We mark sports fields for clubs and towns with our own fleet, and our own mechanics keep it running. We want a self-driving, satellite-guided robot that sprays the lines on grass.

1. Volume is 100 machines a year. The maker is a general machine builder with machining, sheet metal, welding, casting, moulding, forming, printing, coating and electronics suppliers.
2. It marks at 7 km/h on mown turf, climbs 10% fully loaded, and turns tightly without tearing the grass.
3. Lines are 50 to 120 mm wide, with clean edges over bumps and hollows of 20 mm. No wheel may cross the fresh line.
4. The line lies within 20 mm of the plan.
5. It carries 20 litres of paint in two of our canisters (228 x 195 x 309 mm, DIN 51 neck, 28 kg together), used without pouring.
6. It runs on 24 V for an 8-hour working day, pauses included. The energy store is exchanged in the field without tools.
7. It passes a 1.1 m gate and fits a van space 1.4 m long and 0.9 m high. Ground clearance is 50 mm, apart from what is meant to touch the turf.
8. Empty mass is 50 kg. The loaded tail can be lifted by hand with 400 N.
9. On level ground it tows our ride-on seat, 100 kg with its rider, by a 12 mm pin 230 mm above the ground.
10. If it creeps into a goalpost, the drives may stall against it without lasting damage.
11. An emergency stop cuts the drives, the paint and every powered movement.
12. It lives in rain, sun and paint mist, and is hosed down daily. Motors and wearing parts are changed with hand tools.

**Design reasoning**

**What the turf asks of the wheels**

I start with the weight. 28 kg of paint on a machine of 50 to 55 kg makes about 83 kg, or 814 N. On mown grass I take a tenth of that as rolling resistance, 81 N, and a 10% slope adds another 81 N. At 7 km/h (1.94 m/s) the wheels must therefore deliver 162 N and 315 W.

Four driven wheels would do it, but they skid in every turn and tear the grass. A steered front wheel needs a drive of its own. I choose two driven rear wheels, 662 mm apart, and a free caster with 64 mm of trail. The rear tyres are 410 mm across. Each wheel is a bought 24 V, 350 W geared hub motor rated at 20 N m, so the pair pushes 2 x 20 / 0.205 = 195 N all day and 390 N at peak. The tyre's middle lies between the hub's two bearings.

The motor's axle has only 9 mm of flat to hold 40 N m, which is about 4.3 kN at its corners. I don't ask a 3 mm aluminium wall to hold that. A folded 4.76 mm stainless carrier grips the flats and is bolted to wall and floor.

The canisters stand 6 mm ahead of the axle, so emptying them changes the caster's load by only 275 x 6 / 632 = 3 N.

**Paint beside the wheels, corrected sideways**

If no wheel may cross the line, the nozzle must stand outside the track. I put it 606 mm right of the middle, 223 mm outside the tyre. Steering alone can't hold it there: one degree of yaw about the axle moves it only 4 mm sideways, so a 30 mm correction needs 7 degrees, and then the robot is heading off the line. So the spray head gets its own cross slide, 100 mm each way at 200 mm/s. That covers heading errors up to almost 6 degrees at full speed.

An open belt or rack would collect paint and grass. I use a closed aluminium barrel under the floor, with a 12 x 4 ball screw inside a hollow 20 mm rod. At 3,000 rpm the screw gives exactly 200 mm/s. The 0.3 N m motor would give 471 N without losses, so my rating of 200 N is safe. A bronze bush and a double-lip scraper close the rod's exit. A 10.5 mm guide rod, 165 mm higher, keeps the head from turning, and its bush floats up and down so that the rods need not be exactly parallel.

The two satellite antennas sit 384 mm apart and 205 mm ahead of the axle, and the nozzle is at 245 mm. If they disagree by 5 mm, the heading is 0.75 degrees out, yet the line shifts sideways by only 40 x 0.013 = 0.5 mm.

For clean edges, fixed shields would dig into bumps. I use two rolling stainless discs, 146 mm across, on trailing arms that lie on the turf by their own weight. They follow a hollow 27 mm deep. The arms slide on a cross tube to set the line width. Lifting them takes about 0.9 N m. A self-locking 150 N actuator pulls a Bowden wire on a drum at 22.75 mm radius, and with 40% lost in the cable that leaves 2 N m. The actuator stays dry under the hood.

**When the head meets a post**

The wheels can push 390 N. With the slide fully out and the post at the cross tube's outer end, the lever to the rod's bush is 452 mm, which gives 176 N m and 284 MPa in the rod. The 12 mm cross pin gets 390 x 0.159 = 62 N m, or 371 MPa. Hardened 420 stainless yields above 1,000 MPa and carries both. The plate between rod and head is weaker, as it is only about 54 mm high at its narrowest. In 4.76 mm stainless, like the head frame, it would see about 320 MPa with the post at the tube's outer end, and bend. So I make it 6.35 mm thick: 320 x (4.76 / 6.35)² = 180 MPa, below the 205 MPa at which 304 stainless yields.

**Tub and hood**

A tube frame would need separate boxes for batteries and pump. I weld a tub from 3 mm 5052 sheet, with a 4.76 mm deck for the caster, and powder coat it whole. Laser cutting and folding need no tools of their own at 100 a year. Inside, the canister tray, a wet bay for pump and valve, and the power bay each have drains.

The hood must be plastic, since the antennas look through it. An injection mould of that size makes no sense at this volume, so I vacuum form it from 4 mm ASA, which thins to 2.6 mm. The fenders are made the same way. The metal bulkhead ends 6 mm below the antennas, and a plastic screen closes the rest.

Turned and milled housings, clamps and sleeves are 6061. Rods, pins and the front axle are stainless, and the bushes are acetal or bronze. Pump, valves, drivers, receiver, modem, batteries and connectors are bought.

**Hoses, leads and getting at things**

A suction lance goes into either canister through a ported cap, and a slack loop of hose under the hitch lets it lift out. The head's valve lead hangs in a loop for the slide's stroke and is tied to the head frame. The hood's five leads share one plug, so the hood comes right off.

The tub is welded and coated first. Caster, axle carriers, fenders and wheels follow. The slide is built on a bench and drawn up under the floor by two saddles and four screws, and then the head goes on. Pump and electronics go in from above, the hood closes over them, and canisters and lance come last. A hub motor comes off once its lead is unplugged and one nut undone, which is reached through the canister's pocket.

**Against the brief**

- Speed and slope: met, 7 km/h, and 195 N against 162 N. It turns on the spot; scuffing is to be tested.
- Line width: met, 50 to 120 mm, with the nozzle raised for the widest. Hollows: met with the wheels level, 27 mm, but missed with the right wheel on a 20 mm bump. That raises the head 24 mm at the discs, so a 20 mm hollow there needs 44 mm: the head frame's stop slot and the lift's travel must grow. Edge quality: to be tested.
- Fresh line: met for the line being sprayed. At full inward stroke the nozzle is still 123 mm outside the tyre. Earlier lines and corners stay open: the route must be planned so that no wheel crosses them wet.
- Line within 20 mm: to be tested. At full reach piston and bush guide the rod over only 88 mm, and their play lets the nozzle shake about 1.5 mm, mostly along the line.
- Paint: met, two canisters, no pouring.
- Eight hours: to be tested. The batteries hold 1.2 kWh, a mean of 150 W. Rolling alone takes 158 W at full speed, so this relies on the pauses. The pump adds 60 W, so I supply a second charged pair with every machine: 2.4 kWh in all, a mean of 300 W.
- Exchange without tools: met, with push-button catches, plugs and a wing nut.
- Gate: met, 979 mm with the head drawn in, from the left tyre to the tip of the guide rod. Length: met, 1,210 mm with the caster swung forward. Height: met, 733 mm. Clearance: met, 58 mm under the disc arms on level turf and 61 mm under the slide's saddles.
- Mass: missed. My estimates add up to about 55 kg, to be weighed. No cheap change saves 5 kg: will the buyer accept 55 kg plus brakes, scanner and longer hoop?
- Tail lift: missed, to be weighed. With the empty machine's centre an estimated 220 mm ahead of the axle, it takes (275 x 626 + 540 x 412) / 935 = 422 N with the caster trailing, and about 470 N with it swung forward. The hoop itself is strong enough: 235 N on each side at 119 mm gives 153 MPa in its sloping arms, 19 mm deep, against 205 MPa. But it must reach 450 mm further back, on deeper arms and a stiffer tail wall, with an end that folds up for the van and for towing: with about 30 N of brakes at the axle and 15 N of added hoop, (275 x 754 + 540 x 540 + 30 x 760 + 15 x 1,288) / 1,513 = 358 N.
- Towing: the pin's place is met, a 13.5 mm hole 230 mm up. The pull is to be tested. With the same tenth for rolling, the level needs 180 N against 195 N, which leaves little to spare; if it proves higher, stronger hub motors are needed.
- Post: met for the plate, with 180 MPa even at the cross tube's outer end. The preload of the cross pin's M10 stud and the heat of the stalled motors aren't shown: both must be worked out, and the drivers set to cut the current in time. The head has no breakaway, so a hit at full speed will do damage. It would hurt people too: an outdoor safety scanner must trip the stop in time, to be proven by braking tests, and its field must shrink with speed so that lines still reach the posts.
- Emergency stop: met. It cuts the contactor, pump, valves and lift.
- Weather and hosing: to be tested.
- Hand-tool repair: met. Motors, discs and the guide bush are changed singly. The pressed-in bearings and bushes and the piston on its rod would need a press, so I supply those spares ready pressed, the cross tube with drum and disc arms already on it, since the bushes' flanges lock them on; housings, wheel, rod and tube all unscrew.

One weakness lies outside the list. There is no parking brake. With the supply cut, the shorted windings slow the robot but don't hold it, so on a bank it must be chocked. Both hub motors need spring-applied brakes with a hand release: a 10% slope alone takes 81 x 0.205 / 2 = 8.3 N m each. The model that follows has none of the changes I call for; brakes, scanner, longer hoop and longer stop slot must be in before its release.

design.py (build123d, millimetres) builds the pieces and their assembly, and ends with product, the parts list, where each made piece names the folder of its shop programs. Its other words: bodies: what moves as one, the first standing still; joins: how the copies of a body hold; joints: a tree, each at 0 in the pose drawn; stops: copies that meet at the end of a range; couples: gears, screws, belts and cables; rolls: how it runs on the floor; cables: drawn only; order: each copy with the way it comes from, and how far; show: about six seconds of the product at work; along: threaded on before the wire is fixed; carries: the load of its use; yearly: how many are made in a year; spec: the ratings, loads, sizes and flows of such a product; drives: what moves each axis; tools: tool points with their payload; unit: two parts of one bought reducer or screw. Part 1 of 4:

FILE: design.py
"""Sports field line marking robot: two hub-motor wheels, a free caster, and a spray head on a powered cross slide."""
import functools
import math

from build123d import *
from build123d.topology.shape_core import SkipClean


# Sizes run ahead of the rear axle, left of the middle and up from the turf. An OUT size is to the right of the middle.
AHEAD, BACK, LEFT, RIGHT, UP, DOWN = (1, 0, 0), (-1, 0, 0), (0, 1, 0), (0, -1, 0), (0, 0, 1), (0, 0, -1)
HEADING = -90  # the robot drives toward -y
SIDES = (-1, 1)  # right, left
ON = (Align.CENTER, Align.CENTER, Align.MIN)
UNDER = (Align.CENTER, Align.CENTER, Align.MAX)

# Sheet gauges and their inside bend radii
THIN, SHEET, PLATE = 1.9, 3.04, 4.76
BEND_R = {THIN: 2, SHEET: 4, PLATE: 6}
CLEAR = {3: 3.4, 4: 4.5, 5: 5.5, 6: 6.6, 8: 9, 10: 11, 12: 13.5}
CLINCH_HOLE, STANDOFF_HOLE = 5.4, 4.2
EDGE_BREAK = 0.3  # floor pan and walls are too long to tumble: their cut edges are brushed by hand, 0.2 to 0.5, before welding

# Tub
HALF, TAIL, CORNER, NOSE, TAPER = 271, -116, 450, 822, 28.7
INNER = HALF - SHEET
FLOOR, CHIN = 133, 244
FLOOR_TOP = FLOOR + SHEET
RIM_LOW, RIM_HIGH, RIM_RAMP = 311, 348, (4, 112)
SKIRT_FOOT, SKIRT_KNEE, SKIRT_R = 18, 249, (40, 100)
SKIRT = (NOSE - SHEET - CORNER) / math.cos(math.radians(TAPER))
NOSE_HALF = HALF - SKIRT * math.sin(math.radians(TAPER))
TAIL_TOP, TAIL_LIP, TAIL_RIB_Y, FRONT_WALL, DECK = 344, 22, 98, 447, 262
DECK_TOP = DECK + PLATE
BULKHEAD, BULKHEAD_TOP, BULKHEAD_HALF = 149, 370, 250  # the metal ends below the satellite antennas
SCREEN_T, SCREEN_Z, SCREEN_CREST, SCREEN_BOLTS, SCREEN_BOLT_Z = 3, (322, 428), 180, (-190, -65, 65, 190), 334
PARTITION, PARTITION_LIP, PARTITION_PORT = -126, 23, (415, 232)
LID_LAP, LID_GAP, LID_SCREWS = 12, 0.5, [(x, PARTITION - 13) for x in (175, 300, 425)]
DRAIN_D, DRAINS = 8, [(-80, -228), (-80, 228), (360, -150), (165, -250), (420, -100), (420, 115), (320, 255)]  # tray, wet bay, power bay
NOSE_SHELF, SHELF_HALF, SHELF_DEEP, BUFFER_X = 353, 40, 38, 798
BADGE_SIZE, BADGE_Z = (80, 74), 294
CATCH_X, CATCH_Z, CATCH_BUTTON, CATCH_PITCH = 311, 289, 14, 30
HOSE_HOLE, HOSE_HOLE_D, HOSE_D = (370, 251), 12, 8
SOCKET, SOCKET_D, SOCKET_PITCH = (369, 221), 20, 38
KEYHOLE, KEYHOLE_W, SHEATH_HOLE, SHEATH_HOLE_D, SHEATH_D = (358, 283), 6, (369, 290), 8, 5
GROMMET_HOLE, GROMMET_BORE, HUB_LEAD_D, WET_LEADS_D = 25, 17, 7, 12
TAIL_PORT = (-228, 180)
LEAD_PORTS = [(-230, 296), (228, 200)]  # of the hub motors, in the bulkhead
GLANDS, GLAND_D, GLAND_CABLES = [(292, 180), (303, 225)], 12, (6, 4)  # slide motor, home switch
WELL_X, WELL_D, WELL_WALL, WELL_H = 122, 28.575, 1.6, 120

# Hood: each facet is a point on it, the bearing of its normal from ahead, and its lean from upright
HOOD_SHEET, HOOD_WALL = 4, 2.6
HOOD_LOW, HOOD_HIGH, HOOD_RAMP, NOTCH = 303, 340, (454, 549), (173, 382)
HOOD_BASE = 280
SLANT = 90 - TAPER
HOOD_BACK = ((134, 0, 382), 180, 3)
HOOD_SIDE = ((300, 266, 323), 90, 4)
SHELL_FACETS = [HOOD_BACK, HOOD_SIDE, ((700, 126, 359), SLANT, 5), ((816, 0, 365), 0, 5), ((135, 0, 428), 0, 88), ((447, 0, 417), 0, 83),
                ((300, 259, 409), 89, 32), ((300, 248, 419), 86, 68), ((460, 247, 408), 58, 45)]
CROWN_FACETS = [HOOD_BACK, ((434, 132, 432), 76.7, 40), ((736, 0, 403), 0, 40), ((731, 57, 403), 38, 40),
                ((135, 0, 437), 0, 89.4), ((430, 0, 432), 0, 87), ((520, 0, 425), 0, 84.1)]
BAND_SIDE, BAND_SLOPE = ((300, 277.5, HOOD_LOW), 90, 14), ((549, 224.2, HOOD_HIGH), 65.9, 14)
REAR_BAND_FACETS = [((160, 0, 303), 180, 3), BAND_SIDE, BAND_SLOPE, ((520, 0, 303), 0, 3), ((300, 0, 323), 0, 90)]
FRONT_BAND_FACETS = [BAND_SIDE, BAND_SLOPE, ((549, 224.2, HOOD_HIGH), SLANT, 14), ((828.5, 0, HOOD_HIGH), 0, 14), ((449, 0, 323), 180, 69), ((600, 0, 360), 0, 90)]
RIB_FACETS = [((210, 0, 330), 180, 1), ((226, 0, 330), 0, 1), ((218, 273, 313), 90, 2), ((218, 268, 410), 90, 50), ((218, 0, 415), 0, 90)]
HOOD_R = {"shell": 7, "crown": 8, "band": 5, "rib": 6, "recess": 8, "rim": 5}
CREASE_R = 3
PANEL_Z, PANEL_X, PANEL_HALF, PANEL_LEAN = 414, (491, 566), 60, 35
STOP_AT, TOGGLE_AT, BUTTON_AT, WHIP_AT, STUB_AT = (513, -38), (545, -24), (549, 2), (509, 39), (548, 40)
PROP_AT, PROP_D, PROP_WALL, DRAIN_SEAL, DRAIN_SQUEEZE = (506, -10), 19.05, 3, (9, 19, 8), 1  # the panel drains through its post
PANEL_HOLES = [(STOP_AT, 22.3), (TOGGLE_AT, 6.5), (BUTTON_AT, 16.2), (WHIP_AT, 12.2), (STUB_AT, 6.5), (PROP_AT, DRAIN_D)]
GASKET_T, GASKET_SQUEEZE = 1, 0.2  # under each fitting of the panel
LUG_W, LUG_FOOT, LUG_TOP, STUD_Y = 50, 322, 385, 247
BUFFER_H, SEAL_H, SEAL_LEG, HARNESS_X, HARNESS_D, CLIP_BASE = 19, 8.5, 4.5, 650, 10, 3

# Rear wheels and fenders
TYRE_R, TYRE_W, TYRE_MID, TREAD_PITCHES = 205, 104, 60, 56
SIDEWALL_RIBS = [(128, 44.8), (167, 49.7)]  # radius, and the sidewall's half width there
RIM_R, RIM_W, RIM_FLANGE_R, RIM_T = 101.6, 62, 114, 2.5
RIM_FACE = TYRE_MID + RIM_W / 2 + RIM_T
AXLE_D, AXLE_FLATS, AXLE_TAIL, AXLE_BORE = 16, 13, 34, 8
HUB_RATIO, HUB_BEARINGS, PLANETS, PLANET_R, PLANET_ORBIT, PLANET_Z = 5, (18, 77), 3, 26, 40, 60
COVER_D, COVER_T, COVER_DISH, COVER_STEP = 226, 3, 166, 1
TAPE_BORE, TAPE_D, TAPE_T = 198, 222, 1.1  # foam tape lets the plastic cover grow on the aluminium hub
CARRIER_HALF, CARRIER_TOP, CARRIER_FOOT, CARRIER_PITCH, CARRIER_BOLT_Z, CARRIER_BOLT_Y = 55, 250, 204, 76, 232, 222
FENDER_R, FENDER_W, FENDER_SHEET, FENDER_WALL, FENDER_EDGE_R, FENDER_BLANK = 217, 76, 6, 2.8, 6, (600, 320)
FENDER_SKIM = 0.35  # the free side of the sheet is skimmed flat where it lies on the tub
FENDER_LOW, FENDER_FRONT, FENDER_HEM, FENDER_NOTCH = 224, 300, 270, (172, 8)
STEP_X, STEP_TOP, STEP_W, STEP_DRAFT, FENDER_DRAFT = (60, 168), 380, 24, 3, 3
FENDER_BOLTS, FENDER_BOLT_Z = (-90, 0, 90), 292

# Caster
SWIVEL_X, TRAIL, FRONT_R, FRONT_W, FRONT_RIM_R, FRONT_HUB, SPOKES = 696, 64, 120, 56, 82, 56, 5
FORK_HALF, FORK_TOP, FORK_BACK, FORK_FRONT, FORK_WEB, FORK_EYE_R = 48, 252, -42, 37, 217, 26
FORK_GAP = 2 * (FORK_HALF - PLATE)
SEAT_FIT = 0.02  # a housing's bore is so much under its bearing; half of it for the small bearings of the slide
BEARINGS = {"6204": (20, 47, 14), "6004": (20, 42, 12), "6001": (12, 28, 8), "6000": (10, 26, 8)}
HOUSING_D, HOUSING_H, HOUSING_FLANGE, HOUSING_FLANGE_T, HOUSING_PCD, HOUSING_PILOT, HOUSING_BORE = 57, 60, 94, 12, 76, 56, 41
LOWER_SEAT, SWIVEL_CAP = 18, 4.5
STEM_FLANGE, STEM_COLLAR, STEM_STUD, STEM_TAP, SLEEVE_D, SLEEVE_BORE, SLEEVE_NECK = 44, 26, 20, 24, HOUSING_BORE - 1, 20.5, 2
STEM_D = BEARINGS["6204"][0] - 0.015  # g6: it slides through the inner rings, which the nut clamps
SPACER_D, SPACER_NECK, AXLE_TAP = 30, 16.5, 18
WHEEL_SLEEVE, RIM_FIT, RIM_FLOAT = (12.2, 15.875), 0.08, 0.2

# Cross slide
SLIDE_X, BARREL_D, BARREL_WALL, BARREL_OUT, STROKE, LEAD = 292, 63.5, 7.94, (17, 305), 100, 4
SLIDE_Z = FLOOR - BARREL_D / 2
BARREL_BORE = 48  # honed
TIE_R, SPIGOT, SPIGOT_D = 27.8, 6, BARREL_BORE - 0.06
CAP_T, BUSH_D, BUSH_FLANGE, BUSH_FLANGE_T, WIPER_D, WIPER_SEAT = 22, 26, 31, 5, 26, 3
ROD_D, ROD_BORE, ROD_OUT = 20, 13.5, (173, 509.4)
ROD_STOPPER = ROD_BORE + 1.5
PISTON_OUT, PISTON_D, PISTON_FIT, BUMPER_T = (141, 195), BARREL_BORE - 0.25, 0.1, 4
AIR_HOLE, AIR_HOLES = CLEAR[4], 2  # through the piston, in line with the spare holes of the nut's flange
KEY_OUT, KEY_SEAT, KEY_HOLE, KEY_POCKET = 184, 19.2, 4.2, 7.5
MAGNET, MAGNET_OUT, MAGNET_SEAT, MAGNET_POCKET = (6, 3), 147, 20, 5.9
SCREW_D, SCREW_L, JOURNAL_L, JOURNAL_THREAD, DRIVE_END, TIP_L = 12, 256, 36, 16, 10, 10
CLIP, CLIP_LAND = (6, 12, 0.7), 2  # DIN 6799: groove, outside, thickness
NUT_D, NUT_L, NUT_FLANGE, NUT_FLATS, NUT_FLANGE_T, NUT_PCD = 24, 30, 40, 30, 10, 32
THRUST_OUT, THRUST_L, THRUST_BORE = BARREL_OUT[0] + SPIGOT, 20, 22
BELL_L, BELL_BORE, BELL_END, MOTOR_PILOT, MOTOR_PCD, MOTOR_D, MOTOR_L = 45, 42, 5, 22, 32, 45, 96
BELL_WINDOW, COUPLING_L, COUPLING_SCREWS, SHAFT_D, SHAFT_FLAT = (-45, 11.5), 22, (4, 17), 8, 3.5
BELL_OUT = THRUST_OUT - THRUST_L
MOTOR_OUT = BELL_OUT - BELL_L
SENSOR_OUT, VENT_OUT, BARREL_FLAT, BARREL_FLAT_W = 50, 100, BARREL_D / 2 - 1, 15.875
SADDLE_OUT, SADDLE_T, SADDLE_HALF, SADDLE_PITCH, SADDLE_R, SADDLE_GAP, SADDLE_EAR = (250, 70), 19.05, 50, 82, 40, 0.5, 40
SADDLE_SEAT, SADDLE_GROOVE = BARREL_D - 2, SADDLE_T + 0.4  # the saddles lie in grooves, which take the thrust

# Spray head
BLOCK_T, BLOCK_X, BLOCK_Z, BLOCK_BOLTS = 19.05, (266, 318), (83, 162), [(280, 150), (280, 126)]
CARRIER_OUT, CARRIER_T = ROD_OUT[1], 6.35  # thick enough for a post at the cross tube's outer end
BLOCK_OUT = CARRIER_OUT - BLOCK_T
FRAME_OUT = CARRIER_OUT + CARRIER_T
FRAME_FACE = FRAME_OUT + PLATE
PIVOT, BOSS_R, LOCK_AT, LOCK_R = (366, 104), 31, (393, 72), 10
FRAME_TOP, FRAME_HEEL, FRAME_BACK, FLANGE_Z, FLANGE_OUT = (254, 277), (250, 95), 219, (250, 272), 580
FRAME_WINDOWS = [[(268, 208), (268, 113), (316, 113)], [(280, 218), (327, 140), (356, 146), (289, 228)]]
FRAME_KNEE, LEAD_TIE_DOWN, VALVE_LEAD_D = (383, 140), 65, 6  # the valve's lead is tied behind the front strut, so far down from its top
TAB_AT, TAB_W, TAB_LEAN, TAB_LONG, TAB_HOLE = (243, 275), 18, 30, 30, 19
GUIDE, GUIDE_D, GUIDE_TIP, GUIDE_EYE_OUT, GUIDE_FLOAT = (278, 266), 10.5, 592, 452, 2
MOUNT_D, MOUNT_T, MOUNT_BOSS, MOUNT_L, MOUNT_FLOOR, MOUNT_DRILL, GUIDE_CHAMFER = 34, 5, 16, 46, 6, 10.3, 0.7
BACKING_HALF, BACKING_NOTCH = 32, 8
BUSH_CLIP = (15.2, 1, 2.2, 3.7)  # DIN 471 16 x 1: groove, thickness, width, lug
ARM_STRIP, ARM_KNEES, ARM_TOP, ARM_LIP = (288, 306), (170, 240), 295, 30
PIN_D, PIN_COLLAR, PIN_COLLAR_T, PIN_STUD = 12, 19, 1.5, 25
TUBE_D, TUBE_WALL, TUBE_L, TUBE_BUSH, TUBE_FLAT = 17.462, 1.9, 158, (14, 12, 20), 8
TUBE_OUT = FRAME_FACE + PIN_COLLAR_T + 1.1
DRUM_D, DRUM_T, DRUM_GROOVE, DRUM_HUB, DRUM_L, WIRE_D, NIPPLE = 48, 8, 2, 28, 16, 1.5, (-20, 21, 4)
WIRE_R = DRUM_D / 2 - DRUM_GROOVE + WIRE_D / 2
# The discs lie on level turf at -7, follow a hollow 27 deep, and lift 109 high, where they still pass under the guide rod and the hose.
SWING, STOP_R, STOP_PIN, STOP_SLOT, STOP_ANGLE = (-20, 45), 17, 5, 6, 135
KEEPER_D, KEEPER_L, KEEPER_GAP, KEEPER_ANGLES = 3, 16, 0.5, (-145, -85)  # pins that keep the slack wire in the drum's groove
DISC_D, DISC_ARM, DISC_DROOP, LINE_W, DISC_BORE = 146, 127, 7, 92, 12.2
CLAMP_W, CLAMP_TOP, CLAMP_X, CLAMP_BORE, ARM_R = 31, 17, (-54, 23), 17.86, 13
DISC_BUSH_D, DISC_BUSH_T, DISC_PLAY, DISC_AXLE_HOLE = 22, 2.5, 0.15, 6.2
NOZZLE_X, NOZZLE_OUT, NOZZLE_Z = 245, 606, 168
NOZZLE_GROOVE = 1.2  # squeezes its O-ring by a fifth
UPRIGHT_D, UPRIGHT_L, UPRIGHT_BELL, UPRIGHT_BELL_L, TICKS, TICK_PITCH, INLET_Z = 10, 182, 19, 23, 9, 10, 17
HOLDER_Z, HOLDER_W, HOLDER_FRONT, HOLDER_TAIL, HOLDER_BOLTS, HOLDER_BOLT_Z, HOLDER_BORE = (246, 286), 28, 258, 531, (543, 568), 262, 10.2

# Tray, canisters and lance
CAN_X, CAN_Y, CAN_SIZE, CAN_R, CAN_NECK, CAN_SHOULDER, CAP_D, CAP_H = 6, 103, (228, 195, 309), 30, 73, 283, 62, 26
CAN_PIPS = [(x, side * 63) for x in (-52, -32, 12, 32) for side in SIDES]
NECK_D, NECK_BORE, NECK_PITCH, CAN_PLAY, CAN_RAIL = 54.8, 42, 5, 1.5, 12  # the neck is DIN 51
PORT_D, BUNG_D, BUNG_L = 26, 25.5, 30  # the filter passes the cap's port, and the lance's bung then closes it
LANCE_D, LANCE_WALL, LANCE_TOP, FILTER_D, FILTER_L = 12.7, 1.2, 680, 24, 60
ELBOW_RISE, ELBOW_ARM, ARCH_BEARING, ARCH_R, ARCH_TIES, LANCE_TIE, TIE_W, SUCTION_D, RETURN_D = 9, 26, -146, 245, (14, 66), 586, 3.6, 10, 6
HITCH_HALF, HITCH_END, HITCH_TOP, HITCH_SLOPE, HITCH_DEEP, HITCH_FOOT, HITCH_BOLTS_Z = 45, -330, 298, 20, 50, 36, (215, 265)
HOOP_HALF, HOOP_END, HOOP_W, HOOP_Z, HOOP_FOOT = 65, -303, 20, (267, 324), 28
HOOP_ROOT, HOOP_BOLTS_Z, HOOP_GUSSET = (281, 336), (292, 326), 60

# Equipment under the hood: place and the holes of its feet
FOOT_T = 3
BATTERY_X, BATTERY_Y, BATTERY_SIZE, TIE_X = 260, 62, (190, 110, 170), 248
CRADLE_HALF, CRADLE_H, PAD, PAD_SQUEEZE = (98.5, 120.5), 40, (30, 80, 4), 1
PLUG_X, PLUG_W, PLUG_H, PLUG_PITCH, PLUG_SEAT, TIE_SLEEVE = -60, 16, 28, 19, 2, (6.4, 13, 169.7)
EQUIPMENT = {
    "cradle": ((BATTERY_X, 0), [(x, y) for x in (-60, 60) for y in (-90, 90)]),
    "pump": ((255, -192), [(x, y) for x in (-55, 10) for y in (-36, 36)]),
    "valve": ((405, -225), [(0, -32), (0, 32)]),
    "right driver": ((216, 163), [(-48, 0), (48, 0)]),
    "left driver": ((216, 231), [(-48, 0), (48, 0)]),
    "slide driver": ((385, 163), [(-42, 0), (42, 0)]),
    "contactor": ((385, 232), [(-32, 0), (32, 0)]),
    "fuses": ((403, 30), [(0, -48), (0, 48)]),
}
DECK_EQUIPMENT = {
    "receiver": ((555, 132), [(-42, 0), (42, 0)]),
    "modem": ((555, -132), [(-42, 0), (42, 0)]),
    "lift": ((476, 55), [(-18, -30), (18, 30)]),
    "cable stop": ((476, -92), [(-9, 0), (9, 0)]),
    "hood socket": ((HARNESS_X, -90), [(0, -37), (0, 37)]),
}
LIFT_Z, LIFT_L, LIFT_REACH, CABLE_STOP_Y = 20, 110, 58, -114
HOOD_SOCKET, HOOD_PLUG_Y, HOOD_PLUG_W, HOOD_PLUG_SEAT = (32, 58, 26), -13, 26, 16
BOARD_AT, BOARD_SIZE, BOARD_T, BOARD_POSTS, POST_H = (570, 0), (100, 150), 1.6, [(x, y) for x in (-45, 45) for y in (-70, 0, 70)], 12
BOARD_SOCKETS = {"supply": (-38, 52), "contactor": (-38, 34), "bus": (-38, 14), "pump": (-38, -20), "return valve": (-38, -38), "spray valve": (-38, -54),
                 "main switch": (-20, 56), "stop": (-20, 34), "lift": (-15, -65), "receiver": (20, 65), "modem": (20, -65), "start": (38, -18), "precharge": (30, -44)}
GNSS_X, GNSS_Y, GNSS_D, GNSS_H, GNSS_SHELF, SHELF_W, BAR_LOW, BAR_BOLTS, BAR_BOLT_Z = 205, 192, 86, 30, 376, 90, 345, (-215, -160, 160, 215), 356


def turned_by(angle, length=1):
    return length * math.cos(math.radians(angle)), length * math.sin(math.radians(angle))


def slope(angle):
    return math.tan(math.radians(angle))


def feet(table, *names):
    return [(x + u, y + v) for name, ((x, y), holes) in table.items() if not names or name in names for u, v in holes]


def side_plane(left):
    """Sketch plane at that distance left of the middle: u ahead, v up; it extrudes to the right."""
    return Plane((0, left, 0), x_dir=AHEAD, z_dir=RIGHT)


def cross_plane(ahead):
    """Sketch plane across the robot: u left, v up; it extrudes ahead."""
    return Plane((ahead, 0, 0), x_dir=LEFT, z_dir=AHEAD)


def outline(*corners):
    """A polygon; a corner's third number is its radius."""
    points = [c[:2] for c in corners]
    if sum(a[0] * b[1] - a[1] * b[0] for a, b in zip(points, points[1:] + points[:1])) < 0:
        points.reverse()
    with BuildSketch() as shape:
        Polygon(*points, align=None)
        for corner in corners:
            if len(corner) == 3:
                fillet(shape.vertices().sort_by_distance((*corner[:2], 0))[0], corner[2])
    return shape.sketch


def folded(points, gauge):
    """Section of a folded sheet whose thickness lies to the left of the line through the points."""
    ways = [(Vector(b) - Vector(a)).normalized() for a, b in zip(points, points[1:])]
    near, far = [], []
    for k, point in enumerate(points):
        before, after = ways[max(k - 1, 0)], ways[min(k, len(ways) - 1)]
        shift = Vector(UP).cross(before + after) * (gauge / (1 + before.dot(after)))
        radii = [BEND_R[gauge] + gauge, BEND_R[gauge]][::1 if before.cross(after).Z > 0 else -1] if 0 < k < len(ways) else []
        near.append((*point, *radii[:1]))
        far.append((point[0] + shift.X, point[1] + shift.Y, *radii[1:]))
    return outline(*near, *far[::-1])


def spun(*corners):
    """A body of revolution about Z from corners (radius, z)."""
    return revolve(Plane.XZ * outline(*corners), Axis.Z, mode=Mode.PRIVATE)


def faceted(facets, radius, inset, base):
    """A symmetric block behind its facets, with rounded edges; inset moves its whole skin inward."""
    block = Solid.make_box(2400, 1200, 600, Plane((-1200, -600, base + radius)))
    for (x, y, z), bearing, lean in facets:
        for side in SIDES if y else (1,):
            flat, rise = turned_by(lean)
            normal = Vector(*turned_by(side * bearing, flat), rise)
            block = block.split(Plane(Vector(x, side * y, z) - normal * radius, z_dir=normal), Keep.BOTTOM)
    return block.offset_3d([], radius - inset, kind=Kind.ARC)


# ---------------------------------------------------------------- tub

def side_wall(side, edge_break):
    run, inward = turned_by(TAPER, SKIRT)
    line = [(TAIL, side * HALF), (CORNER, side * HALF), (CORNER + run, side * (HALF - inward))]
    along = Vector(run, -side * inward, 0).normalized()
    skirt = Plane((CORNER, side * HALF, 0), x_dir=along, z_dir=along.cross(Vector(UP)))
    with BuildPart() as wall:
        with BuildSketch(Plane.XY.offset(FLOOR)):
            add(folded(line[::-side], SHEET))
        extrude(amount=RIM_HIGH - FLOOR)
        with BuildSketch(side_plane(side * HALF)):  # the low rim beside the bay
            add(outline((TAIL, RIM_LOW), (CORNER, RIM_LOW), (CORNER, RIM_HIGH), (TAIL, RIM_HIGH)))
        extrude(amount=2 * SHEET, both=True, mode=Mode.SUBTRACT)
        with BuildSketch(skirt):  # the rim's ramp and the arch over the caster
            add(outline((-10, RIM_LOW), (RIM_RAMP[0], RIM_LOW), (RIM_RAMP[1], RIM_HIGH), (-10, RIM_HIGH)))
            add(outline((-10, FLOOR), (SKIRT_FOOT, FLOOR, SKIRT_R[0]), (SKIRT_KNEE, CHIN, SKIRT_R[1]), (SKIRT + 10, CHIN), (SKIRT + 10, 0), (-10, 0)))
        extrude(amount=4 * SHEET, both=True, mode=Mode.SUBTRACT)
        if edge_break:  # rim, hem and tail end; the nose end is welded
            edges = wall.edges().filter_by(lambda edge: edge.length > 2 * SHEET)
            chamfer(edges.filter_by(Axis.Z, reverse=True) + edges.group_by(Axis.X)[0], edge_break)
        with BuildSketch(side_plane(side * HALF)):
            with Locations((0, TYRE_R)):
                Circle(AXLE_D / 2 + 0.5)
            with Locations((0, CARRIER_BOLT_Z)), GridLocations(CARRIER_PITCH, 0, 2, 1):
                Circle(CLEAR[8] / 2)
            with Locations(*[(x, FENDER_BOLT_Z) for x in FENDER_BOLTS]):
                Circle(CLEAR[6] / 2)
            with Locations((CATCH_X, CATCH_Z)):
                Circle(CATCH_BUTTON / 2)
                with GridLocations(CATCH_PITCH, 0, 2, 1):
                    Circle(CLEAR[4] / 2)
            if side < 0:  # services of the spray head
                with Locations(GUIDE):
                    Circle(CLEAR[6] / 2)
                with Locations(HOSE_HOLE):
                    Circle(HOSE_HOLE_D / 2)
                with Locations(SOCKET):
                    Circle(SOCKET_D / 2)
                    with GridLocations(SOCKET_PITCH, 0, 2, 1):
                        Circle(CLEAR[3] / 2)
                x, z = KEYHOLE
                SlotCenterPoint((x, RIM_LOW), (x, z), KEYHOLE_W)
                SlotCenterPoint((x + 5, z), (x, z), KEYHOLE_W)
                SlotCenterPoint((SHEATH_HOLE[0], z + 4), SHEATH_HOLE, SHEATH_HOLE_D)
        extrude(amount=2 * SHEET, both=True, mode=Mode.SUBTRACT)
    return wall.part


def make_right_wall(edge_break=EDGE_BREAK):
    return side_wall(-1, edge_break)


def make_left_wall(edge_break=EDGE_BREAK):
    return side_wall(1, edge_break)


HITCH_BOLTS = [(side * (HITCH_HALF + HITCH_FOOT - 14), z) for side in SIDES for z in HITCH_BOLTS_Z]
HOOP_BOLTS = [(side * (HOOP_HALF + HOOP_FOOT - 13), z) for side in SIDES for z in HOOP_BOLTS_Z]
SADDLE_BOLTS = [(SLIDE_X + side * SADDLE_PITCH / 2, -out) for out in SADDLE_OUT for side in SIDES]
FOOT_BOLTS = [(x * CARRIER_PITCH / 2, side * CARRIER_BOLT_Y) for side in SIDES for x in SIDES]


def make_floor_pan(edge_break=EDGE_BREAK):
    with BuildPart() as pan:
        with BuildSketch(side_plane(0)):
            add(folded([(TAIL - TAIL_LIP, TAIL_TOP - SHEET), (TAIL, TAIL_TOP - SHEET), (TAIL, FLOOR), (FRONT_WALL, FLOOR), (FRONT_WALL, DECK)], SHEET))
        extrude(amount=INNER, both=True)
        with BuildSketch(Plane.XY.offset(FLOOR)):
            for places, d in ((feet(EQUIPMENT), CLINCH_HOLE), (FOOT_BOLTS, CLEAR[8]), (SADDLE_BOLTS, CLEAR[6]), ([(TIE_X, 0)], CLEAR[6]), (GLANDS, GLAND_D + 0.3)):
                with Locations(*places):
                    Circle(d / 2)
            with Locations(*DRAINS, (WELL_X, 0)):
                Circle(DRAIN_D / 2)
        extrude(amount=SHEET, mode=Mode.SUBTRACT)
        with BuildSketch(cross_plane(TAIL)):
            with Locations(*HITCH_BOLTS, *HOOP_BOLTS):
                Circle(CLEAR[6] / 2)
            with Locations(TAIL_PORT):
                Circle(GROMMET_HOLE / 2)
        extrude(amount=SHEET, mode=Mode.SUBTRACT)
        if edge_break:  # the tail's lip and the mouths of the drains; the other edges are welded or covered
            drains = pan.edges().group_by(Axis.Z)[0].filter_by(GeomType.CIRCLE).filter_by(lambda edge: math.isclose(edge.radius, DRAIN_D / 2))
            chamfer(pan.edges().group_by(Axis.X)[0] + drains, edge_break)
    return pan.part


def make_tail_rib():  # takes the hoop's moment to the floor and the tail's lip
    top, foot = TAIL_TOP - SHEET, FLOOR_TOP + BEND_R[SHEET]
    with BuildPart() as rib:
        with BuildSketch():
            add(outline((TAIL, foot), (TAIL, top, BEND_R[SHEET] + 1), (TAIL - TAIL_LIP, top), (TAIL - TAIL_LIP, foot, 12)))
        extrude(amount=SHEET / 2, both=True)
    return rib.part


def make_canister_frame():  # holds each canister at the height of its full load's centre of gravity
    back, front, width = TAIL + SHEET, CAN_X + CAN_SIZE[0] / 2 + CAN_PLAY, CAN_SIZE[1] + 2 * CAN_PLAY
    with BuildPart() as frame:
        with BuildSketch():
            with Locations((back, 0)):
                Rectangle(BULKHEAD - back, 2 * (CAN_Y + CAN_RAIL) + width, align=(Align.MIN, Align.CENTER))
            with Locations(*[(front, side * CAN_Y) for side in SIDES]):  # pockets, which the tail wall closes
                RectangleRounded(front - back + CAN_RAIL, width, CAN_R + CAN_PLAY, align=(Align.MAX, Align.CENTER), mode=Mode.SUBTRACT)
            with Locations((WELL_X, 0)):
                Circle(WELL_D / 2 - WELL_WALL, mode=Mode.SUBTRACT)
        extrude(amount=SHEET)
    return frame.part


def make_nose_deck():
    knee = CORNER - SHEET * math.tan(math.radians(TAPER / 2))
    tip = NOSE - SHEET, INNER - (NOSE - SHEET - knee) * math.tan(math.radians(TAPER))
    half = [(FRONT_WALL - SHEET, INNER), (knee, INNER, BEND_R[SHEET]), tip]
    with BuildPart() as deck:
        with BuildSketch(Plane.XY.offset(DECK)):
            add(outline(*half, *[(c[0], -c[1], *c[2:]) for c in half[::-1]]))
            with Locations((SWIVEL_X, 0)):
                Circle(HOUSING_PILOT / 2 + 0.2, mode=Mode.SUBTRACT)
                with PolarLocations(HOUSING_PCD / 2, 4, 45):
                    Circle(CLEAR[8] / 2, mode=Mode.SUBTRACT)
            with Locations(*feet(DECK_EQUIPMENT)):
                Circle(CLINCH_HOLE / 2, mode=Mode.SUBTRACT)
            with Locations(BOARD_AT), Locations(*BOARD_POSTS):
                Circle(STANDOFF_HOLE / 2, mode=Mode.SUBTRACT)
            with Locations(PROP_AT):
                Circle(PROP_D / 2 - PROP_WALL, mode=Mode.SUBTRACT)
        extrude(amount=PLATE)
    return deck.part


def make_nose_plate():
    with BuildPart() as plate:
        with BuildSketch(cross_plane(NOSE - SHEET)):
            add(outline((-NOSE_HALF, CHIN, 3), (NOSE_HALF, CHIN, 3), (NOSE_HALF, NOSE_SHELF - 9), (-NOSE_HALF, NOSE_SHELF - 9)))
        extrude(amount=SHEET)
        with BuildSketch(side_plane(0)):  # shelf for the hood's buffer
            add(folded([(NOSE, DECK), (NOSE, NOSE_SHELF), (NOSE - SHELF_DEEP, NOSE_SHELF)], SHEET))
        extrude(amount=SHELF_HALF, both=True)
    return plate.part


def make_badge_plate():
    with BuildPart() as badge:
        with BuildSketch():
            RectangleRounded(*BADGE_SIZE, 3)
        extrude(amount=THIN)
    return badge.part


def make_bulkhead():
    half = [(INNER, FLOOR_TOP), (INNER, RIM_LOW), (BULKHEAD_HALF, RIM_LOW + 20), (BULKHEAD_HALF, BULKHEAD_TOP, 5)]
    with BuildPart() as wall:
        with BuildSketch(cross_plane(BULKHEAD)):
            add(outline(*half, *[(-c[0], *c[1:]) for c in half[::-1]]))
            with Locations(TAIL_PORT, *LEAD_PORTS):
                Circle(GROMMET_HOLE / 2, mode=Mode.SUBTRACT)
            with Locations(*[(y, BAR_BOLT_Z) for y in BAR_BOLTS], *[(y, SCREEN_BOLT_Z) for y in SCREEN_BOLTS]):
                Circle(CLEAR[5] / 2, mode=Mode.SUBTRACT)
        extrude(amount=SHEET)
    return wall.part


def make_splash_screen():  # plastic: closes the bulkhead up to the hood and lets the satellites' signals through
    low, top = SCREEN_Z
    half = [(BULKHEAD_HALF, low, 3), (BULKHEAD_HALF, top - 22, 10), (SCREEN_CREST, top, 10)]
    with BuildPart() as screen:
        with BuildSketch(cross_plane(BULKHEAD - SCREEN_T)):
            add(outline(*half, *[(-c[0], *c[1:]) for c in half[::-1]]))
            with Locations(*[(y, SCREEN_BOLT_Z) for y in SCREEN_BOLTS]):  # wide, for its growth in the sun
                Circle(CLEAR[6] / 2, mode=Mode.SUBTRACT)
            with Locations(*[(y, BAR_BOLT_Z) for y in BAR_BOLTS]):  # round the heads of the antenna bar's screws
                Circle(CLEAR[10] / 2, mode=Mode.SUBTRACT)
        extrude(amount=SCREEN_T)
    return screen.part


def make_partition():  # welded on three sides, it keeps the wet bay from the batteries
    back, front, dry = BULKHEAD + SHEET, FRONT_WALL - SHEET, PARTITION + SHEET
    with BuildPart() as wall:
        with BuildSketch(cross_plane(back)):
            add(folded([(dry, FLOOR_TOP), (dry, DECK_TOP), (dry - PARTITION_LIP, DECK_TOP)], SHEET))
        extrude(amount=front - back)
        with BuildSketch(side_plane(0)):
            add(outline((back, FLOOR_TOP), (front, FLOOR_TOP, BEND_R[SHEET]), (front, RIM_LOW), (back, RIM_LOW)))
            with Locations(PARTITION_PORT):
                Circle(GROMMET_HOLE / 2, mode=Mode.SUBTRACT)
        extrude(amount=HALF, mode=Mode.INTERSECT)
        with Locations(*[(*place, DECK_TOP) for place in LID_SCREWS]):
            Hole(CLINCH_HOLE / 2, SHEET)
    return wall.part


def make_pump_lid():  # shuts pump, valve and their hoses in the drained wet bay
    back, front, dry, wall = BULKHEAD + SHEET + LID_GAP, FRONT_WALL - SHEET + LID_LAP, PARTITION + SHEET, LID_GAP - INNER
    with BuildPart() as lid:
        with BuildSketch():
            add(outline((back, wall, 2), (FRONT_WALL, wall), (front, wall + (front - FRONT_WALL) * slope(TAPER), 2), (front, dry, 2), (back, dry, 2)))
            with Locations((GUIDE[0], wall)):  # round the guide's backing and its screw
                Rectangle(2 * (BACKING_HALF + 2 * LID_GAP), 2 * SHEET, mode=Mode.SUBTRACT)
                RectangleRounded(BUTTON_HEAD[6][0] + 2, 2 * (SHEET + BUTTON_HEAD[6][1]), 2, mode=Mode.SUBTRACT)
            with Locations(*LID_SCREWS):
                Circle(CLEAR[4] / 2, mode=Mode.SUBTRACT)
        extrude(amount=THIN)
    return lid.part


def make_lance_well():  # the lance is parked here and drains through the floor
    with BuildPart() as well:
        Cylinder(WELL_D / 2, WELL_H, align=ON)
        Hole(WELL_D / 2 - WELL_WALL)
    return well.part


def make_hitch():
    drop = math.tan(math.radians(HITCH_SLOPE))
    ridge = Plane((TAIL, 0, HITCH_TOP), x_dir=RIGHT, z_dir=(-1, 0, -drop))
    length = (TAIL - HITCH_END) * math.hypot(1, drop)
    root, heel = TAIL - BEND_R[SHEET] - SHEET, HITCH_BOLTS_Z[0] - 15
    tip = HITCH_TOP - (TAIL - HITCH_END) * drop
    with BuildPart() as hitch:
        with BuildSketch(ridge.offset(14)):
            add(folded([(HITCH_HALF, -20), (HITCH_HALF, 0), (-HITCH_HALF, 0), (-HITCH_HALF, -20)], SHEET))
        extrude(amount=length - 14)
        for side in SIDES:
            with BuildSketch(side_plane(side * HITCH_HALF)):  # cheek
                add(outline((root, HITCH_TOP - 14), (HITCH_END + 6, tip - 10), (HITCH_END + 30, tip - HITCH_DEEP, 8), (root, heel)))
            extrude(amount=side * SHEET)
            with BuildSketch(Plane.XY.offset(heel)):  # foot
                add(folded([(TAIL - 20, side * (HITCH_HALF - SHEET)), (TAIL, side * (HITCH_HALF - SHEET)), (TAIL, side * (HITCH_HALF + HITCH_FOOT))][::side], SHEET))
            extrude(amount=HITCH_BOLTS_Z[1] + 15 - heel)
        with BuildSketch(cross_plane(TAIL)):
            with Locations(*HITCH_BOLTS):
                Circle(CLEAR[6] / 2)
        extrude(amount=-SHEET, mode=Mode.SUBTRACT)
        with BuildSketch(Plane(ridge.origin + ridge.z_dir * (length - 30), z_dir=ridge.y_dir)):  # for the pin of the ride-on seat
            Circle(CLEAR[12] / 2)
        extrude(amount=-SHEET, mode=Mode.SUBTRACT)
    return hitch.part


def make_hoop():
    inside, bend = HOOP_HALF - SHEET, BEND_R[SHEET] + SHEET + 1
    spine = [(HOOP_END - 1, HOOP_Z[0]), (HOOP_END + bend, HOOP_Z[0]), (TAIL - bend, HOOP_Z[1]), (TAIL + 1, HOOP_Z[1])]
    (heel, top), rake = HOOP_ROOT, (HOOP_Z[1] - HOOP_Z[0]) / (TAIL - HOOP_END - 2 * bend)
    with BuildPart() as hoop:
        with BuildSketch(Plane.XY.offset(HOOP_Z[0] - HOOP_W)):
            add(folded([(TAIL, -HOOP_HALF - HOOP_FOOT), (TAIL, -inside), (HOOP_END + SHEET, -inside), (HOOP_END + SHEET, inside), (TAIL, inside), (TAIL, HOOP_HALF + HOOP_FOOT)], SHEET))
        extrude(amount=HOOP_Z[1] - HOOP_Z[0] + 2 * HOOP_W)
        with BuildSketch(side_plane(0)):
            add(outline(*[(x, z - HOOP_W / 2) for x, z in spine], *[(x, z + HOOP_W / 2) for x, z in spine[::-1]]))
            knee, middle = TAIL - bend - HOOP_GUSSET, HOOP_Z[1] - rake * HOOP_GUSSET
            add(outline((TAIL + 1, heel), (TAIL + 1, top), (TAIL - bend, top), (knee, middle + HOOP_W / 2), (knee, middle - HOOP_W / 2), (TAIL - bend, heel)))  # deeper at the root
        extrude(amount=HALF, both=True, mode=Mode.INTERSECT)
        with BuildSketch(cross_plane(TAIL)):
            with Locations(*HOOP_BOLTS):
                Circle(CLEAR[6] / 2)
        extrude(amount=-SHEET, mode=Mode.SUBTRACT)
    return hoop.part


# ---------------------------------------------------------------- hood and fenders

@functools.cache
def hood_blank():
    """The hood's forms, grown by the radius of its creases, which shrinking them back rounds."""
    with BuildPart() as blank:
        for facets, name in ((SHELL_FACETS, "shell"), (REAR_BAND_FACETS, "band"), (FRONT_BAND_FACETS, "band"), (RIB_FACETS, "rib")):
            add(faceted(facets, HOOD_R[name], -CREASE_R, HOOD_BASE - 20))
        add(faceted(CROWN_FACETS, HOOD_R["crown"], -CREASE_R, PANEL_Z - 55) & faceted(SHELL_FACETS[1:4], HOOD_R["shell"], 2 - CREASE_R, HOOD_BASE))
        split(bisect_by=Plane.XY.offset(HOOD_BASE - 10), keep=Keep.TOP)
    return blank.solid()


@functools.cache
def hood_body(inset):
    """The hood's outside (inset 0) or the tool that it is formed over (inset of one wall)."""
    walls = [((PANEL_X[0], 0, -PANEL_Z), 180, PANEL_LEAN), ((PANEL_X[1], 0, -PANEL_Z), 0, PANEL_LEAN), ((PANEL_X[0], PANEL_HALF, -PANEL_Z), 90, PANEL_LEAN), ((0, 0, -PANEL_Z), 0, 90)]
    skin = hood_blank().offset_3d([], -CREASE_R - inset, kind=Kind.ARC)
    recess = faceted(walls, HOOD_R["recess"], -inset, -PANEL_Z - 40).mirror(Plane.XY)
    with BuildPart() as body:
        add(skin)
        add(recess, mode=Mode.SUBTRACT)
        fillet(body.edges(Select.NEW), HOOD_R["rim"] - inset)
    return body.part


def make_hood():
    skin, tool = hood_body(0), hood_body(HOOD_WALL)
    with BuildPart() as hood:
        add(skin)
        add(tool, mode=Mode.SUBTRACT)
        with BuildSketch(side_plane(0)):  # trim line
            add(outline((100, NOTCH[1]), NOTCH, (NOTCH[0], HOOD_LOW), (HOOD_RAMP[0], HOOD_LOW), (HOOD_RAMP[1], HOOD_HIGH), (900, HOOD_HIGH), (900, 200), (100, 200)))
        extrude(amount=HALF + 50, both=True, mode=Mode.SUBTRACT)
        with BuildSketch(Plane.XY.offset(PANEL_Z)):
            for place, d in PANEL_HOLES:
                with Locations(place):
                    Circle(d / 2)
        extrude(amount=HOOD_WALL + 1, both=True, mode=Mode.SUBTRACT)
    return hood.part


def hood_inside(z):
    """Half width inside the hood's side at that height."""
    (_, y, z0), _, lean = HOOD_SIDE
    return y - (z - z0) * math.tan(math.radians(lean)) - HOOD_WALL / math.cos(math.radians(lean))


def make_hood_lug():  # bonded with the hood in place, which takes up the tolerances
    with BuildPart() as lug:
        with BuildSketch(cross_plane(0)):
            add(folded([(STUD_Y - 12, LUG_FOOT), (hood_inside(LUG_FOOT), LUG_FOOT), (hood_inside(LUG_TOP), LUG_TOP)], THIN))
        extrude(amount=LUG_W / 2, both=True)
        with Locations((0, STUD_Y, LUG_FOOT + THIN)):
            Hole(CLEAR[5] / 2, THIN)
    return lug.part


PROP_L = round(PANEL_Z - HOOD_WALL - DECK_TOP - DRAIN_SEAL[2] + DRAIN_SQUEEZE, 1)


def make_panel_post():  # takes a blow on the stop button off the hood, and the panel's rain down through the deck
    return ring(PROP_D - 2 * PROP_WALL, PROP_D, PROP_L)


def fender_body(inset):
    """The left fender's outside or its forming tool, around the axle; y is measured from the tub's wall. It is grown and shrunk like the hood."""
    radius, reach, front, top = FENDER_EDGE_R + CREASE_R, FENDER_W + 50, STEP_X[1] + CREASE_R, STEP_TOP - TYRE_R + CREASE_R
    with BuildPart() as step:  # closes the gap behind the hood
        with BuildSketch(side_plane(-CREASE_R)):
            add(outline((STEP_X[0], 0), (front + top * slope(STEP_DRAFT), 0), (front, top), (STEP_X[0], top)))
        extrude(amount=-reach)
        split(bisect_by=Plane((0, STEP_W + CREASE_R, top), z_dir=(0, 1, slope(STEP_DRAFT + FENDER_DRAFT))), keep=Keep.BOTTOM)
        fillet([e for e in step.edges() if e.center().Z > 1], radius)
    with BuildPart() as body:
        with BuildSketch(side_plane(-CREASE_R)):
            Circle(FENDER_R + CREASE_R)
        extrude(amount=-reach)
        fillet(body.edges().group_by(Axis.Y)[0], radius)
        add(step.part)
        split(bisect_by=Plane.XY.offset(-CREASE_R - 1), keep=Keep.TOP)
    return body.solid().offset_3d([], -CREASE_R - inset, kind=Kind.ARC)


FENDER_TRIM = [(u, z - TYRE_R, *r) for u, z, *r in ((-230, FENDER_LOW), (-180, FENDER_LOW), (-150, FENDER_HEM, 30), (130, FENDER_HEM, 30), (150, FENDER_FRONT, 12), (230, FENDER_FRONT))]


def make_left_fender():
    skin, tool = fender_body(-FENDER_SKIM), fender_body(FENDER_WALL)
    with BuildPart() as fender:
        add(skin)
        add(tool, mode=Mode.SUBTRACT)
        with BuildSketch(side_plane(0)):  # trim line
            add(outline(*FENDER_TRIM, (230, 230), (-230, 230)))
            with Locations(*[(x, FENDER_BOLT_Z - TYRE_R) for x in FENDER_BOLTS]):
                Circle(CLEAR[6] / 2, mode=Mode.SUBTRACT)
        extrude(amount=-FENDER_W, mode=Mode.INTERSECT)
        with Locations((*FENDER_NOTCH, 0)):  # clears the hood's lip
            Box(FENDER_R, FENDER_W, FENDER_R, align=(Align.MIN, Align.MAX, Align.MIN), mode=Mode.SUBTRACT)
    return fender.part


def make_right_fender():
    other = mirror(make_left_fender(), Plane.XZ)
    with BuildPart() as fender:
        add(other)
    return fender.part


# ---------------------------------------------------------------- rear wheels; z runs outward from the tub's wall

def make_axle_carrier():  # torque plate
    with BuildPart() as carrier:
        with BuildSketch(cross_plane(0)):
            add(folded([(CARRIER_FOOT, FLOOR_TOP), (INNER, FLOOR_TOP), (INNER, CARRIER_TOP)], PLATE))
        extrude(amount=CARRIER_HALF, both=True)
        with BuildSketch(side_plane(INNER)):
            with Locations((0, TYRE_R)):
                Circle(AXLE_D / 2 + 0.15)
                Rectangle(AXLE_FLATS + 0.3, 2 * AXLE_D, mode=Mode.INTERSECT)
            with Locations((0, CARRIER_BOLT_Z)), GridLocations(CARRIER_PITCH, 0, 2, 1):
                Circle(CLEAR[8] / 2)
        extrude(amount=PLATE, mode=Mode.SUBTRACT)
        with Locations((0, CARRIER_BOLT_Y, FLOOR_TOP + PLATE)), GridLocations(CARRIER_PITCH, 0, 2, 1):
            Hole(CLEAR[8] / 2, PLATE)
    return carrier.part


def make_hub_axle():  # hollow for the motor's lead, with the fixed planet carrier
    bore, (near, far) = AXLE_BORE / 2, HUB_BEARINGS
    with BuildPart() as axle:
        add(spun((bore, -AXLE_TAIL), (AXLE_D / 2 - 1, -AXLE_TAIL), (AXLE_D / 2, 1 - AXLE_TAIL), (AXLE_D / 2, 0), (12.5, 0), (12.5, near), (10, near), (10, 72), (52, 72), (52, 75),
                 (12.5, 75), (12.5, far), (10, far), (10, far + 12), (0, far + 12), (0, 36), (bore, 36)))
        with BuildSketch(Plane.XY.offset(-AXLE_TAIL)), GridLocations(AXLE_FLATS + 4, 0, 2, 1):
            Rectangle(4, AXLE_D)
        extrude(amount=AXLE_TAIL, mode=Mode.SUBTRACT)
    return axle.part


def make_hub_stator():
    with BuildPart() as stator:
        with BuildSketch(Plane.XY.offset(33)):
            Circle(42)
            with PolarLocations(51, 18):
                Rectangle(20, 11)
            Circle(10, mode=Mode.SUBTRACT)
        extrude(amount=20)
    return stator.part


def make_hub_rotor():  # magnet bell with the sun wheel
    with BuildPart() as rotor:
        add(spun((10.05, 55), (62, 55), (62, 32), (68.5, 32), (68.5, 58), (13.5, 58), (13.5, 71), (10.05, 71)))
    return rotor.part


def make_hub_planet():
    with BuildPart() as planet:
        Cylinder(PLANET_R, 11, align=ON)
        Cylinder(6, 12, align=ON)
    return planet.part


def make_hub_shell():
    low, high, (near, far) = TYRE_MID - RIM_W / 2, TYRE_MID + RIM_W / 2, HUB_BEARINGS
    with BuildPart() as shell:
        add(spun((0, RIM_FACE), (RIM_FLANGE_R, RIM_FACE), (RIM_FLANGE_R, high), (RIM_R, high), (RIM_R, low), (RIM_FLANGE_R, low), (RIM_FLANGE_R, low - RIM_T), (RIM_R - 4, low - RIM_T),
                 (RIM_R - 4, 57), (74, 57), (74, 22), (27, 22), (27, 9), (17.5, 9), (17.5, near), (21, near), (21, near + 12), (27, near + 12), (27, 27), (70, 27), (70, 60), (66.5, 60),
                 (66.5, 71), (70, 71), (70, 86), (27, 86), (27, far), (21, far), (21, far + 12), (17, far + 12), (17, high), (0, high)))
        add(spun((74, 62), (RIM_R - 4, 62), (RIM_R - 4, high - 1), (74, high - 1)), mode=Mode.SUBTRACT)
        with Locations(Location((RIM_R - 2, 0, 46), (0, -140, 0))):  # tyre valve, reached from under the tub
            Cylinder(4, 30, align=ON)
    return shell.part


def make_hub_seal():
    with BuildPart() as seal:
        add(spun((12.55, 10), (17.5, 10), (17.5, 16), (16, 16), (16, 12), (14, 12), (14, 15), (12.55, 15)))
    return seal.part


def tyre_carcass(bead, rim_w, flange, width, crown, shoulder):
    """A hollow tyre about its middle plane: seated at the bead, widest halfway up, with that shoulder (radius, z)."""
    with BuildPart() as carcass:
        with BuildSketch(Plane.XZ):
            for wall, mode in ((0, Mode.ADD), (5, Mode.SUBTRACT)):
                with BuildLine():
                    side = [(flange + 0.5, rim_w / 2 - wall), ((flange + shoulder[0]) / 2 + 3, width / 2 - wall), (shoulder[0] - wall / 2, shoulder[1] - wall)]
                    other = [(r, -z) for r, z in side]
                    Polyline(other[0], (bead, other[0][1]), (bead, side[0][1]), side[0])
                    ThreePointArc(*side)
                    ThreePointArc(side[2], (crown - wall, 0), other[2])
                    ThreePointArc(*other)
                make_face(mode=mode)
        revolve(axis=Axis.Z)
    return carcass.part


def make_rear_tyre():
    lug = [(178, 40), (179, 48.5), (196, 46), (202, 37), (203.5, 28), (190, 28)]
    rib = [(193, 10), (TYRE_R, 10), (204, 24), (193, 24)]
    rows = [([(194, -7), (TYRE_R, -7), (TYRE_R, 7), (194, 7)], 0), *[([(r, side * z) for r, z in row], shift) for side in SIDES for row, shift in ((lug, 0), (rib, 0.5))]]
    blocks = [Rot(0, 0, (k + shift) * 360 / TREAD_PITCHES) * extrude(Plane.XZ * outline(*row), amount=7, both=True).solid() for row, shift in rows for k in range(TREAD_PITCHES)]
    tread = spun((175, -46), (190, -41), (199, -26), (199, 26), (190, 41), (175, 46), (175, 41), (186, 37), (192, 24), (192, -24), (186, -37), (175, -41))
    with BuildPart() as walls:
        with BuildSketch(Plane.XZ):
            for side in SIDES:
                with BuildLine():
                    Polyline(*[(r, side * z) for r, z in ((RIM_FLANGE_R + 0.5, RIM_W / 2), (RIM_R, RIM_W / 2), (RIM_R, RIM_W / 2 - 6), (RIM_FLANGE_R + 2, RIM_W / 2 - 6))])
                    ThreePointArc((RIM_FLANGE_R + 2, side * (RIM_W / 2 - 6)), (155, side * (TYRE_W / 2 - 5)), (175, side * 41))
                    Line((175, side * 41), (175, side * 46))
                    ThreePointArc((175, side * 46), (155, side * TYRE_W / 2), (RIM_FLANGE_R + 0.5, side * RIM_W / 2))
                make_face()
                with Locations(*[(r, side * z) for r, z in SIDEWALL_RIBS]):
                    Circle(1.2)
        revolve(axis=Axis.Z)
    with SkipClean():
        return tread.fuse(*walls.solids(), *blocks)


def make_wheel_cover():
    with BuildPart() as cover:
        Cylinder(COVER_D / 2, COVER_T, align=ON)
        with Locations((0, 0, COVER_T)):
            Cylinder(COVER_DISH / 2, COVER_STEP, align=UNDER, mode=Mode.SUBTRACT)
    return cover.part

# ---------------------------------------------------------------- caster

def make_fork_crown():
    web = FORK_FRONT + BEND_R[PLATE] + PLATE
    with BuildPart() as crown:
        with BuildSketch(side_plane(0)):
            add(folded([(web, FORK_WEB), (web, FORK_TOP), (FORK_BACK, FORK_TOP)], PLATE))
        extrude(amount=FORK_GAP / 2, both=True)
        with Locations((0, 0, FORK_TOP)):
            Hole(12.2 / 2, PLATE)
    return crown.part


def make_fork_cheek():
    lower, upper, top = turned_by(-33, FORK_EYE_R), turned_by(157, FORK_EYE_R), FORK_TOP - 2
    with BuildPart() as cheek:
        with BuildSketch():
            add(outline((FORK_BACK, top, 2), (FORK_BACK, top - 10), (upper[0] - TRAIL, FRONT_R + upper[1]), (lower[0] - TRAIL, FRONT_R + lower[1]), (FORK_FRONT, FORK_WEB + 7), (FORK_FRONT, top, 2)))
            with Locations((-TRAIL, FRONT_R)):
                Circle(FORK_EYE_R)
                Circle(CLEAR[8] / 2, mode=Mode.SUBTRACT)
        extrude(amount=PLATE / 2, both=True)
    return cheek.part


STEM_SEAT = DECK + LOWER_SEAT - BEARINGS["6204"][2] - FORK_TOP
STEM_TOP = DECK + HOUSING_H - 0.5 - FORK_TOP
SLEEVE_L = HOUSING_H - LOWER_SEAT - BEARINGS["6204"][2]


def make_swivel_stem():  # its flange shields the lower bearing
    r = STEM_D / 2
    with BuildPart() as stem:
        add(spun((0, 0), (STEM_FLANGE / 2 - 0.5, 0), (STEM_FLANGE / 2, 0.5), (STEM_FLANGE / 2, STEM_SEAT - 1), (STEM_COLLAR / 2, STEM_SEAT - 1), (STEM_COLLAR / 2, STEM_SEAT), (r, STEM_SEAT),
                 (r, STEM_TOP - 1), (r - 1, STEM_TOP), (6, STEM_TOP),
                 (6, STEM_TOP + STEM_STUD - 1), (5, STEM_TOP + STEM_STUD), (0, STEM_TOP + STEM_STUD)))
        add(tapped(12, STEM_TAP), mode=Mode.SUBTRACT)
    return stem.part


def make_swivel_housing():
    _, outside, width = BEARINGS["6204"]
    r, upper, flange = (outside - SEAT_FIT) / 2, HOUSING_H - width, PLATE + HOUSING_FLANGE_T
    with BuildPart() as housing:
        add(spun((r + 0.5, 0), (HOUSING_PILOT / 2 - 0.5, 0), (HOUSING_PILOT / 2, 0.5), (HOUSING_PILOT / 2, PLATE), (HOUSING_FLANGE / 2, PLATE), (HOUSING_FLANGE / 2, flange),
                 (HOUSING_D / 2, flange), (HOUSING_D / 2, HOUSING_H), (r + 0.5, HOUSING_H), (r, HOUSING_H - 0.5), (r, upper), (HOUSING_BORE / 2, upper),
                 (HOUSING_BORE / 2, LOWER_SEAT), (r, LOWER_SEAT), (r, 0.5)))
        with PolarLocations(HOUSING_PCD / 2, 4, 45):
            Hole(4)
    return housing.part


def ring(bore, outside, length):
    with BuildPart() as part:
        Cylinder(outside / 2, length, align=ON)
        Hole(bore / 2)
    return part.part


def make_swivel_sleeve():  # the housing centres it for the stem, and its necks bear on the inner rings
    bore, neck, r, top = SLEEVE_BORE / 2, STEM_COLLAR / 2, SLEEVE_D / 2, SLEEVE_L - SLEEVE_NECK
    with BuildPart() as sleeve:
        add(spun((bore, 0), (neck, 0), (neck, SLEEVE_NECK), (r, SLEEVE_NECK), (r, top), (neck, top), (neck, SLEEVE_L), (bore, SLEEVE_L)))
    return sleeve.part


def make_swivel_cap():  # clamps the inner rings and shields the upper bearing
    r = HOUSING_PILOT / 2
    with BuildPart() as cap:
        add(spun((6.25, 0), (STEM_COLLAR / 2, 0), (STEM_COLLAR / 2, 1), (r, 1), (r, SWIVEL_CAP - 0.5), (r - 0.5, SWIVEL_CAP), (6.25, SWIVEL_CAP)))
    return cap.part


def make_front_axle():
    with BuildPart() as axle:
        Cylinder(BEARINGS["6001"][0] / 2 - 0.005, FORK_GAP, align=ON)
        chamfer(axle.edges().filter_by(GeomType.CIRCLE), 0.5)
        add(tapped(8, AXLE_TAP), mode=Mode.SUBTRACT)
        with Locations(Location((0, 0, FORK_GAP), (180, 0, 0))):
            add(tapped(8, AXLE_TAP), mode=Mode.SUBTRACT)
    return axle.part


SPACER_L = (FORK_GAP - FRONT_HUB) / 2


def make_wheel_spacer():  # its flange shields the bearing
    with BuildPart() as spacer:
        add(spun((6.1, 0), (SPACER_NECK / 2, 0), (SPACER_NECK / 2, 2), (SPACER_D / 2, 2), (SPACER_D / 2, SPACER_L - 0.5), (SPACER_D / 2 - 0.5, SPACER_L), (6.1, SPACER_L)))
    return spacer.part


def make_wheel_sleeve():  # takes the axle screws' clamp from one inner ring to the other
    return ring(*WHEEL_SLEEVE, FRONT_HUB - 2 * BEARINGS["6001"][2])


def make_front_rim():
    _, outside, width = BEARINGS["6001"]
    half, seat, shoulder = FRONT_HUB / 2, outside - RIM_FIT, FRONT_HUB / 2 - width - RIM_FLOAT
    with BuildPart() as rim:
        add(spun((66, -9), (70, -20), (FRONT_RIM_R, -21), (FRONT_RIM_R, -18), (75, -18), (75, 18), (FRONT_RIM_R, 18), (FRONT_RIM_R, 21), (70, 20), (66, 9)))
        add(spun((seat / 2, -half), (19, -half), (22, 0), (19, half), (seat / 2, half), (seat / 2, shoulder), (11, shoulder), (11, -shoulder), (seat / 2, -shoulder)))
        with BuildSketch():
            with PolarLocations(44, SPOKES, 20):
                Trapezoid(18, 50, 85, rotation=-90)
        extrude(amount=8, both=True)
        with BuildSketch():
            with PolarLocations(44, SPOKES, 20):
                Rectangle(50, 4)
        extrude(amount=14, both=True)
        with Locations(Rot(0, 0, 56) * Location((68, 0, 4), (0, -50, 0))):  # valve
            Cylinder(3, 22, align=ON)
    return rim.part


def make_front_tyre():
    with BuildPart() as tyre:
        add(tyre_carcass(75, 36, FRONT_RIM_R, FRONT_W, FRONT_R, (111, 20)))
        for side in SIDES:  # herringbone sipes
            with PolarLocations(FRONT_R + 1, 30, 3 * side), Locations(Location((0, 0, side * 14), (side * 30, 0, 0))):
                Box(10, 2.5, 18, mode=Mode.SUBTRACT)
    return tyre.part


# ---------------------------------------------------------------- cross slide; z runs outward along the rod

BARREL_L = BARREL_OUT[1] - BARREL_OUT[0]
TIE_TAP = 14


def make_barrel():
    with BuildPart() as barrel:
        Cylinder(BARREL_D / 2, BARREL_L, align=ON)
        Hole(BARREL_BORE / 2)
        for end in (Location(), Location((0, 0, BARREL_L), (180, 0, 0))):
            with Locations(end), PolarLocations(TIE_R, 4):
                add(tapped(4, TIE_TAP), mode=Mode.SUBTRACT)
        for out in SADDLE_OUT:
            with Locations((0, 0, out - BARREL_OUT[0] - SADDLE_GROOVE / 2)):
                add(ring(SADDLE_SEAT, BARREL_D + 1, SADDLE_GROOVE), mode=Mode.SUBTRACT)
        with Locations(*[Location((-BARREL_FLAT, 0, out - BARREL_OUT[0]), (0, -90, 0)) for out in (SENSOR_OUT, VENT_OUT)]):  # seats of home switch and breather
            Box(BARREL_FLAT_W, BARREL_D, BARREL_WALL, align=ON, mode=Mode.SUBTRACT)
            Cylinder(4, BARREL_WALL + 2, align=UNDER, mode=Mode.SUBTRACT)
    return barrel.part


def make_nose_cap():
    with BuildPart() as cap:
        add(spun((BUSH_D / 2, -SPIGOT), (SPIGOT_D / 2 - 0.5, -SPIGOT), (SPIGOT_D / 2, 0.5 - SPIGOT), (SPIGOT_D / 2, 0), (BARREL_D / 2, 0), (BARREL_D / 2, CAP_T - 0.4), (BARREL_D / 2 - 0.4, CAP_T),
                 (BUSH_D / 2 + 0.5, CAP_T), (BUSH_D / 2, CAP_T - 0.5)))
        with Locations((0, 0, CAP_T)), PolarLocations(TIE_R, 4):
            Hole(CLEAR[4] / 2)
    return cap.part
